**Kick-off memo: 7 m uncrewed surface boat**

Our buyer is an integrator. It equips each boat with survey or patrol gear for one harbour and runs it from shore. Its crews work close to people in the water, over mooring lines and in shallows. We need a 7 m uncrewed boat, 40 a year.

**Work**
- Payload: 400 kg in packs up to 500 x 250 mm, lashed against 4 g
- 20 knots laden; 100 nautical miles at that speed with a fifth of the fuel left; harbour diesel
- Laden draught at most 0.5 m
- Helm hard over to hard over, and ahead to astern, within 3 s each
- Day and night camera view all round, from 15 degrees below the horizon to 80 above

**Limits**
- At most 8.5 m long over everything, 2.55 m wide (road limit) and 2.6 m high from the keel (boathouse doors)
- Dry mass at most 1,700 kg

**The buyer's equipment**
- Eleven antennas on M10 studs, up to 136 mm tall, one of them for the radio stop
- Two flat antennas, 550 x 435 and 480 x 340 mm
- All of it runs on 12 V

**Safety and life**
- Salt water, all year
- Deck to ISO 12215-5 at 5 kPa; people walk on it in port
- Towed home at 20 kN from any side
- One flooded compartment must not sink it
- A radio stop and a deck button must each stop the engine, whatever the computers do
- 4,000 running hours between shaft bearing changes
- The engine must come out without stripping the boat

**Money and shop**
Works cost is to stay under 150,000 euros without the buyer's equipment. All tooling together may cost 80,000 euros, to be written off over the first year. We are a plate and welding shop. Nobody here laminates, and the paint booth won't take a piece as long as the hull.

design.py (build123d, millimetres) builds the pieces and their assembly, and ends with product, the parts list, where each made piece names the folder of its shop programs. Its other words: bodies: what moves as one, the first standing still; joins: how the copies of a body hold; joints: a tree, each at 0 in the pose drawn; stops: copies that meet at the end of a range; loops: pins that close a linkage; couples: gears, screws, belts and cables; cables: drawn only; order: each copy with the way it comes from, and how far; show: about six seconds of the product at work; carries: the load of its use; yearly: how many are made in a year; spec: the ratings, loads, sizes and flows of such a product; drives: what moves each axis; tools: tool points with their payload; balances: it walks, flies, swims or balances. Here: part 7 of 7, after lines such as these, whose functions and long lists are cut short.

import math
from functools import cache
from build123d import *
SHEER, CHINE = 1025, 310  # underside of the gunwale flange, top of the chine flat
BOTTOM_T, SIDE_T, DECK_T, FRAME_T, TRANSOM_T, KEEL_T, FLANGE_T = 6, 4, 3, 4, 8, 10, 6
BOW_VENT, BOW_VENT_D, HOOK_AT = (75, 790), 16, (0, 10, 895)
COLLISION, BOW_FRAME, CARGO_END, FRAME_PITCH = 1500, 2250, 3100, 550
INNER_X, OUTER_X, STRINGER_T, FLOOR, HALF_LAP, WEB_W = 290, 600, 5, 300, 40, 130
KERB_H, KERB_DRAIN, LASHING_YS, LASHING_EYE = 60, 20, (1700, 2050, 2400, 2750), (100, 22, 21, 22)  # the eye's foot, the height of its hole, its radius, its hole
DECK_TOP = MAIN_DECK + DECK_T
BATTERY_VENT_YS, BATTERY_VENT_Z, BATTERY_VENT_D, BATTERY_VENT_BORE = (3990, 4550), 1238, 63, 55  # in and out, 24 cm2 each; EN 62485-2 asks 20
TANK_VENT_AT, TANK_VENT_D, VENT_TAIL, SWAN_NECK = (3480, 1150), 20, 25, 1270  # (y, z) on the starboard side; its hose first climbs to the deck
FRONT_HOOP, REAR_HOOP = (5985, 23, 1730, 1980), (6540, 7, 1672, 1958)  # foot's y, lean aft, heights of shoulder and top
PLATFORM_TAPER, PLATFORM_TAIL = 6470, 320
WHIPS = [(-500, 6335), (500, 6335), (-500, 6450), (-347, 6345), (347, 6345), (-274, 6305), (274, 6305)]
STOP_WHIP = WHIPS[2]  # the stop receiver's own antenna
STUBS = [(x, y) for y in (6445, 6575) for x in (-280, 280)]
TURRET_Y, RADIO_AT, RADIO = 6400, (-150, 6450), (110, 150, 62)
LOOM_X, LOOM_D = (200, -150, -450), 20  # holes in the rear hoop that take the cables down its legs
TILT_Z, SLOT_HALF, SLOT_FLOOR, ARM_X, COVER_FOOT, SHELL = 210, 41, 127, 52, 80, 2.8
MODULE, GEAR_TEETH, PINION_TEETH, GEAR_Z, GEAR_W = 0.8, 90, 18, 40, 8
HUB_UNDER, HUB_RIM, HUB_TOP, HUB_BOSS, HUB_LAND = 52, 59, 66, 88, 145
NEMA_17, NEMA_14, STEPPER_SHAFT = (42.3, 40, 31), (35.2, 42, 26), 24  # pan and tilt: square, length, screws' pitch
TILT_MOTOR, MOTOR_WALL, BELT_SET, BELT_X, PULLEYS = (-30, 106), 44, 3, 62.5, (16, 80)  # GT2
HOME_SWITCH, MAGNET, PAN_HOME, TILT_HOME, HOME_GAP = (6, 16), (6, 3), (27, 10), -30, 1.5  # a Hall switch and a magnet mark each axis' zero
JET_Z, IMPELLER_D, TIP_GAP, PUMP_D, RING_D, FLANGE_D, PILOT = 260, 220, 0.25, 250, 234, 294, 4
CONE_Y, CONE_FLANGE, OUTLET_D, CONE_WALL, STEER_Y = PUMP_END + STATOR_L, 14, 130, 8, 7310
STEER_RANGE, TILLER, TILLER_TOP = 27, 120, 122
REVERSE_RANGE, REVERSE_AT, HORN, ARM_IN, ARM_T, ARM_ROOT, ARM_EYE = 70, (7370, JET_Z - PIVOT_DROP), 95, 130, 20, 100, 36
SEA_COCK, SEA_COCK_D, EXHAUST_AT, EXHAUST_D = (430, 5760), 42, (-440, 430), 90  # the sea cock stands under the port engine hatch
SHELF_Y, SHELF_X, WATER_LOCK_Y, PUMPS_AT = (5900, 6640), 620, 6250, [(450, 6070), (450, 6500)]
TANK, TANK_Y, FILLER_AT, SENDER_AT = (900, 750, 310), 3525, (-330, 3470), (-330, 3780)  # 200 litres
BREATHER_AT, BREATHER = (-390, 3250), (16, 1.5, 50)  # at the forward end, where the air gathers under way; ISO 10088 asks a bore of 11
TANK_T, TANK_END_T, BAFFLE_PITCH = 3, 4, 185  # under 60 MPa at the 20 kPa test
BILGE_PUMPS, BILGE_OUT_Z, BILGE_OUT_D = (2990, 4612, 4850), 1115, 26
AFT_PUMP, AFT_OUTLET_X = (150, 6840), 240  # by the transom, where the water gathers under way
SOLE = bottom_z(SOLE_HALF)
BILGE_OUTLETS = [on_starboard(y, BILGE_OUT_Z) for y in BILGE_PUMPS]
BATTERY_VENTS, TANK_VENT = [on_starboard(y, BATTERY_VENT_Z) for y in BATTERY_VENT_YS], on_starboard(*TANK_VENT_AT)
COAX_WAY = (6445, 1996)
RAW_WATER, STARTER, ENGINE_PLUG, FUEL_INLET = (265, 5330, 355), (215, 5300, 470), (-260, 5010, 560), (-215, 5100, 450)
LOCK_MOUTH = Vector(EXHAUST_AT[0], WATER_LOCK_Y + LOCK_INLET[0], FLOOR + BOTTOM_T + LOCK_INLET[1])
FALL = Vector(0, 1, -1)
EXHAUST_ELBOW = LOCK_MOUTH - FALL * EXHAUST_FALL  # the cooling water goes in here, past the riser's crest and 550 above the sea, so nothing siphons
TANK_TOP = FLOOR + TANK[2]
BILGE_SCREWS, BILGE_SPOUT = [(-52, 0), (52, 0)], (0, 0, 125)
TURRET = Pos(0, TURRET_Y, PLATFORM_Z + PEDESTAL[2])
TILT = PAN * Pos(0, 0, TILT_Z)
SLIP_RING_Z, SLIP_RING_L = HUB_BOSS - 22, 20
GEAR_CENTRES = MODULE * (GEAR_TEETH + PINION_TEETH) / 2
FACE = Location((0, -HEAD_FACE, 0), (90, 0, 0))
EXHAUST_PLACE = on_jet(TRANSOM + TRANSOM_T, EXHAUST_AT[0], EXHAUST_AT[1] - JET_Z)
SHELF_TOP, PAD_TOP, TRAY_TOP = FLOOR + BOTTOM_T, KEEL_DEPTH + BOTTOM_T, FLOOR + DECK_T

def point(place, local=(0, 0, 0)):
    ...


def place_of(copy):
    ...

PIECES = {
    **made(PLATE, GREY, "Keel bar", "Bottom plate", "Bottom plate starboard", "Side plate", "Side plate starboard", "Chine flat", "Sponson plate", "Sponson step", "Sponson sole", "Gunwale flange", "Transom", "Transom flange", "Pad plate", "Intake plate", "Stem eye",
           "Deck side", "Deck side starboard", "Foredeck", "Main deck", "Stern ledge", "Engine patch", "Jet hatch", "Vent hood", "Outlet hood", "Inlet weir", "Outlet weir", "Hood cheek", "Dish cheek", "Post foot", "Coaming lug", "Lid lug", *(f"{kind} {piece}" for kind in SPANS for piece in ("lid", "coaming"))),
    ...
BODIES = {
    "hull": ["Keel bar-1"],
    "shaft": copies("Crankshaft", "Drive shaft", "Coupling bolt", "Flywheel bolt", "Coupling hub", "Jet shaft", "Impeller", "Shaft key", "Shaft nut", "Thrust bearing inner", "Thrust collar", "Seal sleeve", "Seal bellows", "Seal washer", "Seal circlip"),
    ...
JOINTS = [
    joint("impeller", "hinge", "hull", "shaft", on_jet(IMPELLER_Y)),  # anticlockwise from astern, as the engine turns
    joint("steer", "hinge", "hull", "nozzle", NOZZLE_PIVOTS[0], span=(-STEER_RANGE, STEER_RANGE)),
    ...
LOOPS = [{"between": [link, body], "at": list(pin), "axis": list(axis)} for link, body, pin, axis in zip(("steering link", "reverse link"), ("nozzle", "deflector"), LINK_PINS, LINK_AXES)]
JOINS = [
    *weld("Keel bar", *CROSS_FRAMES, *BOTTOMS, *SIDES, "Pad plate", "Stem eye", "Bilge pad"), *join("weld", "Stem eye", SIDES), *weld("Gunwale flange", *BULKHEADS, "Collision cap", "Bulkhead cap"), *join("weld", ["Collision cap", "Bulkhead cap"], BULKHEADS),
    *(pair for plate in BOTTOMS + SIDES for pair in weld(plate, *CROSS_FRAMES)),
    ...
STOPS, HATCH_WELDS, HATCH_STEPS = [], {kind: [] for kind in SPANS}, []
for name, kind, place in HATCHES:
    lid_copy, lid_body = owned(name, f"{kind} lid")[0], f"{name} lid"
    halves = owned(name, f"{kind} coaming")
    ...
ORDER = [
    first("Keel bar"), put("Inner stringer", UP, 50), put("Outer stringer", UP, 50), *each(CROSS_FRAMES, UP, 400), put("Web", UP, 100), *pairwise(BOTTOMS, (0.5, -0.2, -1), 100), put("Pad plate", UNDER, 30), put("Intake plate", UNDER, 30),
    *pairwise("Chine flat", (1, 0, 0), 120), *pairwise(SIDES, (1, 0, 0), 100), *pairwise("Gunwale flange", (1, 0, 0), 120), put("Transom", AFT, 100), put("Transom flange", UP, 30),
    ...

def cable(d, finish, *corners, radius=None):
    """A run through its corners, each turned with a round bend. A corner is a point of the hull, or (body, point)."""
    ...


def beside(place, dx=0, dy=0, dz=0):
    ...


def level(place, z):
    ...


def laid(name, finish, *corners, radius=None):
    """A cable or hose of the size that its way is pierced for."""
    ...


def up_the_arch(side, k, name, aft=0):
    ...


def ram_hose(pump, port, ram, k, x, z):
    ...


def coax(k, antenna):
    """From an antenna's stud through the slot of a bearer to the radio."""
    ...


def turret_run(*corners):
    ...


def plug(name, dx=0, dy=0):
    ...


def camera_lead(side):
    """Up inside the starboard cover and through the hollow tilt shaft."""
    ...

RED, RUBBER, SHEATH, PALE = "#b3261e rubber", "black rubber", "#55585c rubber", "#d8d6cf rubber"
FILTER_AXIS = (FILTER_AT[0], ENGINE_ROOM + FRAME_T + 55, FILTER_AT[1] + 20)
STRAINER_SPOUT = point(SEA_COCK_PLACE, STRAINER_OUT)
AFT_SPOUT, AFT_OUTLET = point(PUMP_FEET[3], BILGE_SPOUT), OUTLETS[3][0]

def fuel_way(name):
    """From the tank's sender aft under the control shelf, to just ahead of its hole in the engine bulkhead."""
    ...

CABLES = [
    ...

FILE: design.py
    *(coax(k, antenna) for side in (1, -1) for k, antenna in enumerate(sorted((a for a in WHIPS + STUBS if a[0] * side > 0 and a != STOP_WHIP), key=lambda a: (a[1] > PLATFORM_TAPER, a[1] > COAX_WAY[0] - 1, abs(a[0]))))),
    laid("turret", PALE, *up_the_arch(1, 0, "turret"), (LOOM_X[0], TURRET_Y + 100, REAR_HOOP[3]), (150, TURRET_Y + 20, 1917), (0, TURRET_Y, 1917), point(TURRET, (0, 0, SLIP_RING_Z)), radius=25),
    cable(4, RUBBER, *turret_run((0, 0, SLIP_RING_Z + SLIP_RING_L + 4), (0, 0, 105), level(plug("slip ring"), 105), plug("slip ring"))),
    cable(4, RUBBER, *turret_run(plug("pan"), level(plug("pan"), z := HUB_TOP + NEMA_17[1] + 4), (-14, GEAR_CENTRES - 2, z))),
    cable(4, RUBBER, *turret_run(plug("tilt"), level(plug("tilt"), 116), (-22, TILT_MOTOR[0] - 6, 116), (MOTOR_WALL - NEMA_14[1] - 8, TILT_MOTOR[0] - 6, 116))),
    *(camera_lead(side) for side in (1, -1)),
    cable(2, RUBBER, *turret_run(end := plug("pan", dy=-4), level(end, 98), (-24, PAN_HOME[1], 98), (*PAN_HOME, 98), (*PAN_HOME, GEAR_Z + GEAR_W + HOME_GAP + HOME_SWITCH[1]))),
    cable(2, RUBBER, *turret_run(end := plug("tilt", dy=4), level(end, 98), (-ARM_X - 14, TILT_HOME, 116), (-ARM_X - 14, TILT_HOME, TILT_Z), (-SLOT_HALF - HOME_GAP - HOME_SWITCH[1], TILT_HOME, TILT_Z))),
    # fuel
    cable(46, RUBBER, (*FILLER_AT, DECK_TOP - 60), (*FILLER_AT, TANK_TOP + 65)),
    cable(22, RUBBER, (*BREATHER_AT, TANK_TOP + BREATHER[2] - TANK_T), (*BREATHER_AT, 800), (-600, TANK_VENT_AT[0], SWAN_NECK), (-900, TANK_VENT_AT[0], SWAN_NECK), point(TANK_VENT, (0, 0, -VENT_TAIL - 45)), point(TANK_VENT, (0, 0, -VENT_TAIL)), radius=50),
    laid("feed", RUBBER, *(start := fuel_way("feed")), beside(start[-1], dy=175), beside(FILTER_AXIS, 110), beside(FILTER_AXIS, 45)),
    cable(10, RUBBER, beside(FILTER_AXIS, 0, 45), beside(FILTER_AXIS, 0, 90), (FUEL_INLET[0], FILTER_AXIS[1] + 90, FUEL_INLET[2]), FUEL_INLET),
    laid("spill", RUBBER, *(start := fuel_way("spill")), beside(start[-1], dy=190), beside(FUEL_INLET, 20, -150, 20), beside(FUEL_INLET, 20, 0, 20)),
    laid("level", SHEATH, *(start := fuel_way("level")), beside(start[-1], dy=220), beside(ENGINE_PLUG, dy=-60), ENGINE_PLUG),
    # the batteries' bay: fresh air comes in low through this hose, and leaves under the deck through the other cowl
    cable(BATTERY_VENT_D, RUBBER, point(BATTERY_VENTS[0], (0, 0, -VENT_TAIL)), turn := point(BATTERY_VENTS[0], (0, 0, -430)), level(turn, FLOOR + 120)),
    # cooling water, exhaust, steering oil and bilge
    cable(32, RUBBER, STRAINER_SPOUT, beside(STRAINER_SPOUT, dy=-60), beside(RAW_WATER, 135), RAW_WATER),
    cable(32, RUBBER, start := (-205, 5400, 705), level(start, (end := EXHAUST_ELBOW - FALL * 30).Z), (end.X + 180, end.Y, end.Z), (end.X + EXHAUST_D / 2, end.Y, end.Z)),  # from the heat exchanger
    cable(EXHAUST_D, RUBBER, tuple(EXHAUST_ELBOW), tuple(LOCK_MOUTH)),
    cable(EXHAUST_D, RUBBER, (EXHAUST_AT[0], WATER_LOCK_Y + 480, EXHAUST_AT[1]), point(EXHAUST_PLACE, (0, 0, -70))),
    ram_hose(1, 1, 0, 0, 360, 490), ram_hose(1, 0, 0, 1, 335, 510), ram_hose(0, 0, 1, 0, 350, 540), ram_hose(0, 1, 1, 1, 350, 470),
    *(cable(24, "white rubber", beside((0, y, PAD_TOP), *BILGE_SPOUT), (0, y, 400), ((turn := point(outlet, (0, 0, -reach)))[0], y, 400), turn, point(outlet, (0, 0, -26))) for y, outlet, reach in zip(BILGE_PUMPS, BILGE_OUTLETS, (260, 450, 450))),
    cable(24, "white rubber", AFT_SPOUT, beside(AFT_SPOUT, dz=37), (AFT_OUTLET_X, AFT_SPOUT[1], 345), point(AFT_OUTLET, (0, 0, -200)), point(AFT_OUTLET, (0, 0, -26))),
    cable(22, PALE, level(HOOK_AT, SHEER), ("hook", beside(HOOK_AT, dz=14))),  # the mooring strop; its splice round the stem head is left out
]

product = {
    "name": "Uncrewed surface boat, 7 m, with diesel waterjet and camera turret",
    "yearly": 40,
    "pieces": PIECES,
    "bodies": BODIES,
    "joins": JOINS,
    "joints": JOINTS,
    "loops": LOOPS,
    "stops": STOPS,
    "couples": [
        {"follows": "pan rotor", "drive": "pan", "ratio": GEAR_TEETH / PINION_TEETH, "between": ["Pan pinion-1", "Pan gear-1"]},
        {"follows": "tilt rotor", "drive": "tilt", "between": ["Motor pulley-1", "Tilt pulley-1"], "belt": "Belt-1"},
    ],
    "drives": [
        {"joint": "impeller", "by": ["Engine-1", "Crankshaft-1"], "rated": 315, "peak": 380, "speed": 3800 * 6},
        {"joint": "steer", "by": ["Ram body-1", "Ram rod-1"], "rated": 200, "peak": 400, "speed": 23, "brake": True},  # the pump's lock valves hold it
        {"joint": "reverse", "by": ["Ram body-2", "Ram rod-2"], "rated": 240, "peak": 330, "speed": 28, "brake": True},  # holds full power at either end; between them the helm keeps the engine under 1,700 rpm
        {"joint": "pan", "by": ["Pan stepper-1", "Pan stepper rotor-1"], "rated": 1.5, "peak": 1.9, "speed": 60},
        {"joint": "tilt", "by": ["Tilt stepper-1", "Tilt stepper rotor-1"], "rated": 1, "peak": 1.4, "speed": 40},
    ],
    "tools": [{"on": "Bezel-1", "at": point(TILT * FACE), "payload_kg": 0}, {"on": "Cargo floor-1", "at": [0, BOW_FRAME, FLOOR + FRAME_T], "payload_kg": 400}],
    "carries": [{"on": ["Cargo floor-1"], "newtons": 3900}],
    "balances": True,  # it floats: 380 deep when laden, with its metacentre 1 m above its centre of mass
    "cables": CABLES,
    "order": ORDER,
    "show": [
        {"move": {"reverse": 40, "impeller": 360}, "seconds": 0.8},
        {"move": {"reverse": 0, "impeller": 1440, "pan": 70, "tilt": 30}, "seconds": 1.2},
        {"move": {"steer": STEER_RANGE, "impeller": 2880, "pan": -110, "tilt": -15}, "seconds": 1.4},
        {"move": {"steer": -STEER_RANGE, "impeller": 4320, "pan": 120, "tilt": 70}, "seconds": 1.6},
        {"move": {"steer": 0, "reverse": REVERSE_RANGE, "impeller": 5400, "pan": 0, "tilt": 0}, "seconds": 1.4},
    ],
    "spec": {
        "grams": 1300000,
        "volts": 12,
        "loads": [{"on": "Lashing eye-2", "newtons": 5000, "way": [-0.5, 0.5, 0.7], "at": point(place_of("Lashing eye-2"), (KEEL_T / 2, 0, sum(LASHING_EYE[1:3])))}],
        "flows": [{"of": "water", "bar": 3, "in": [0, 6500, round(SOLE) + 20], "out": [0, STEER_Y - 40, JET_Z], "bore": 20}],
    },
}
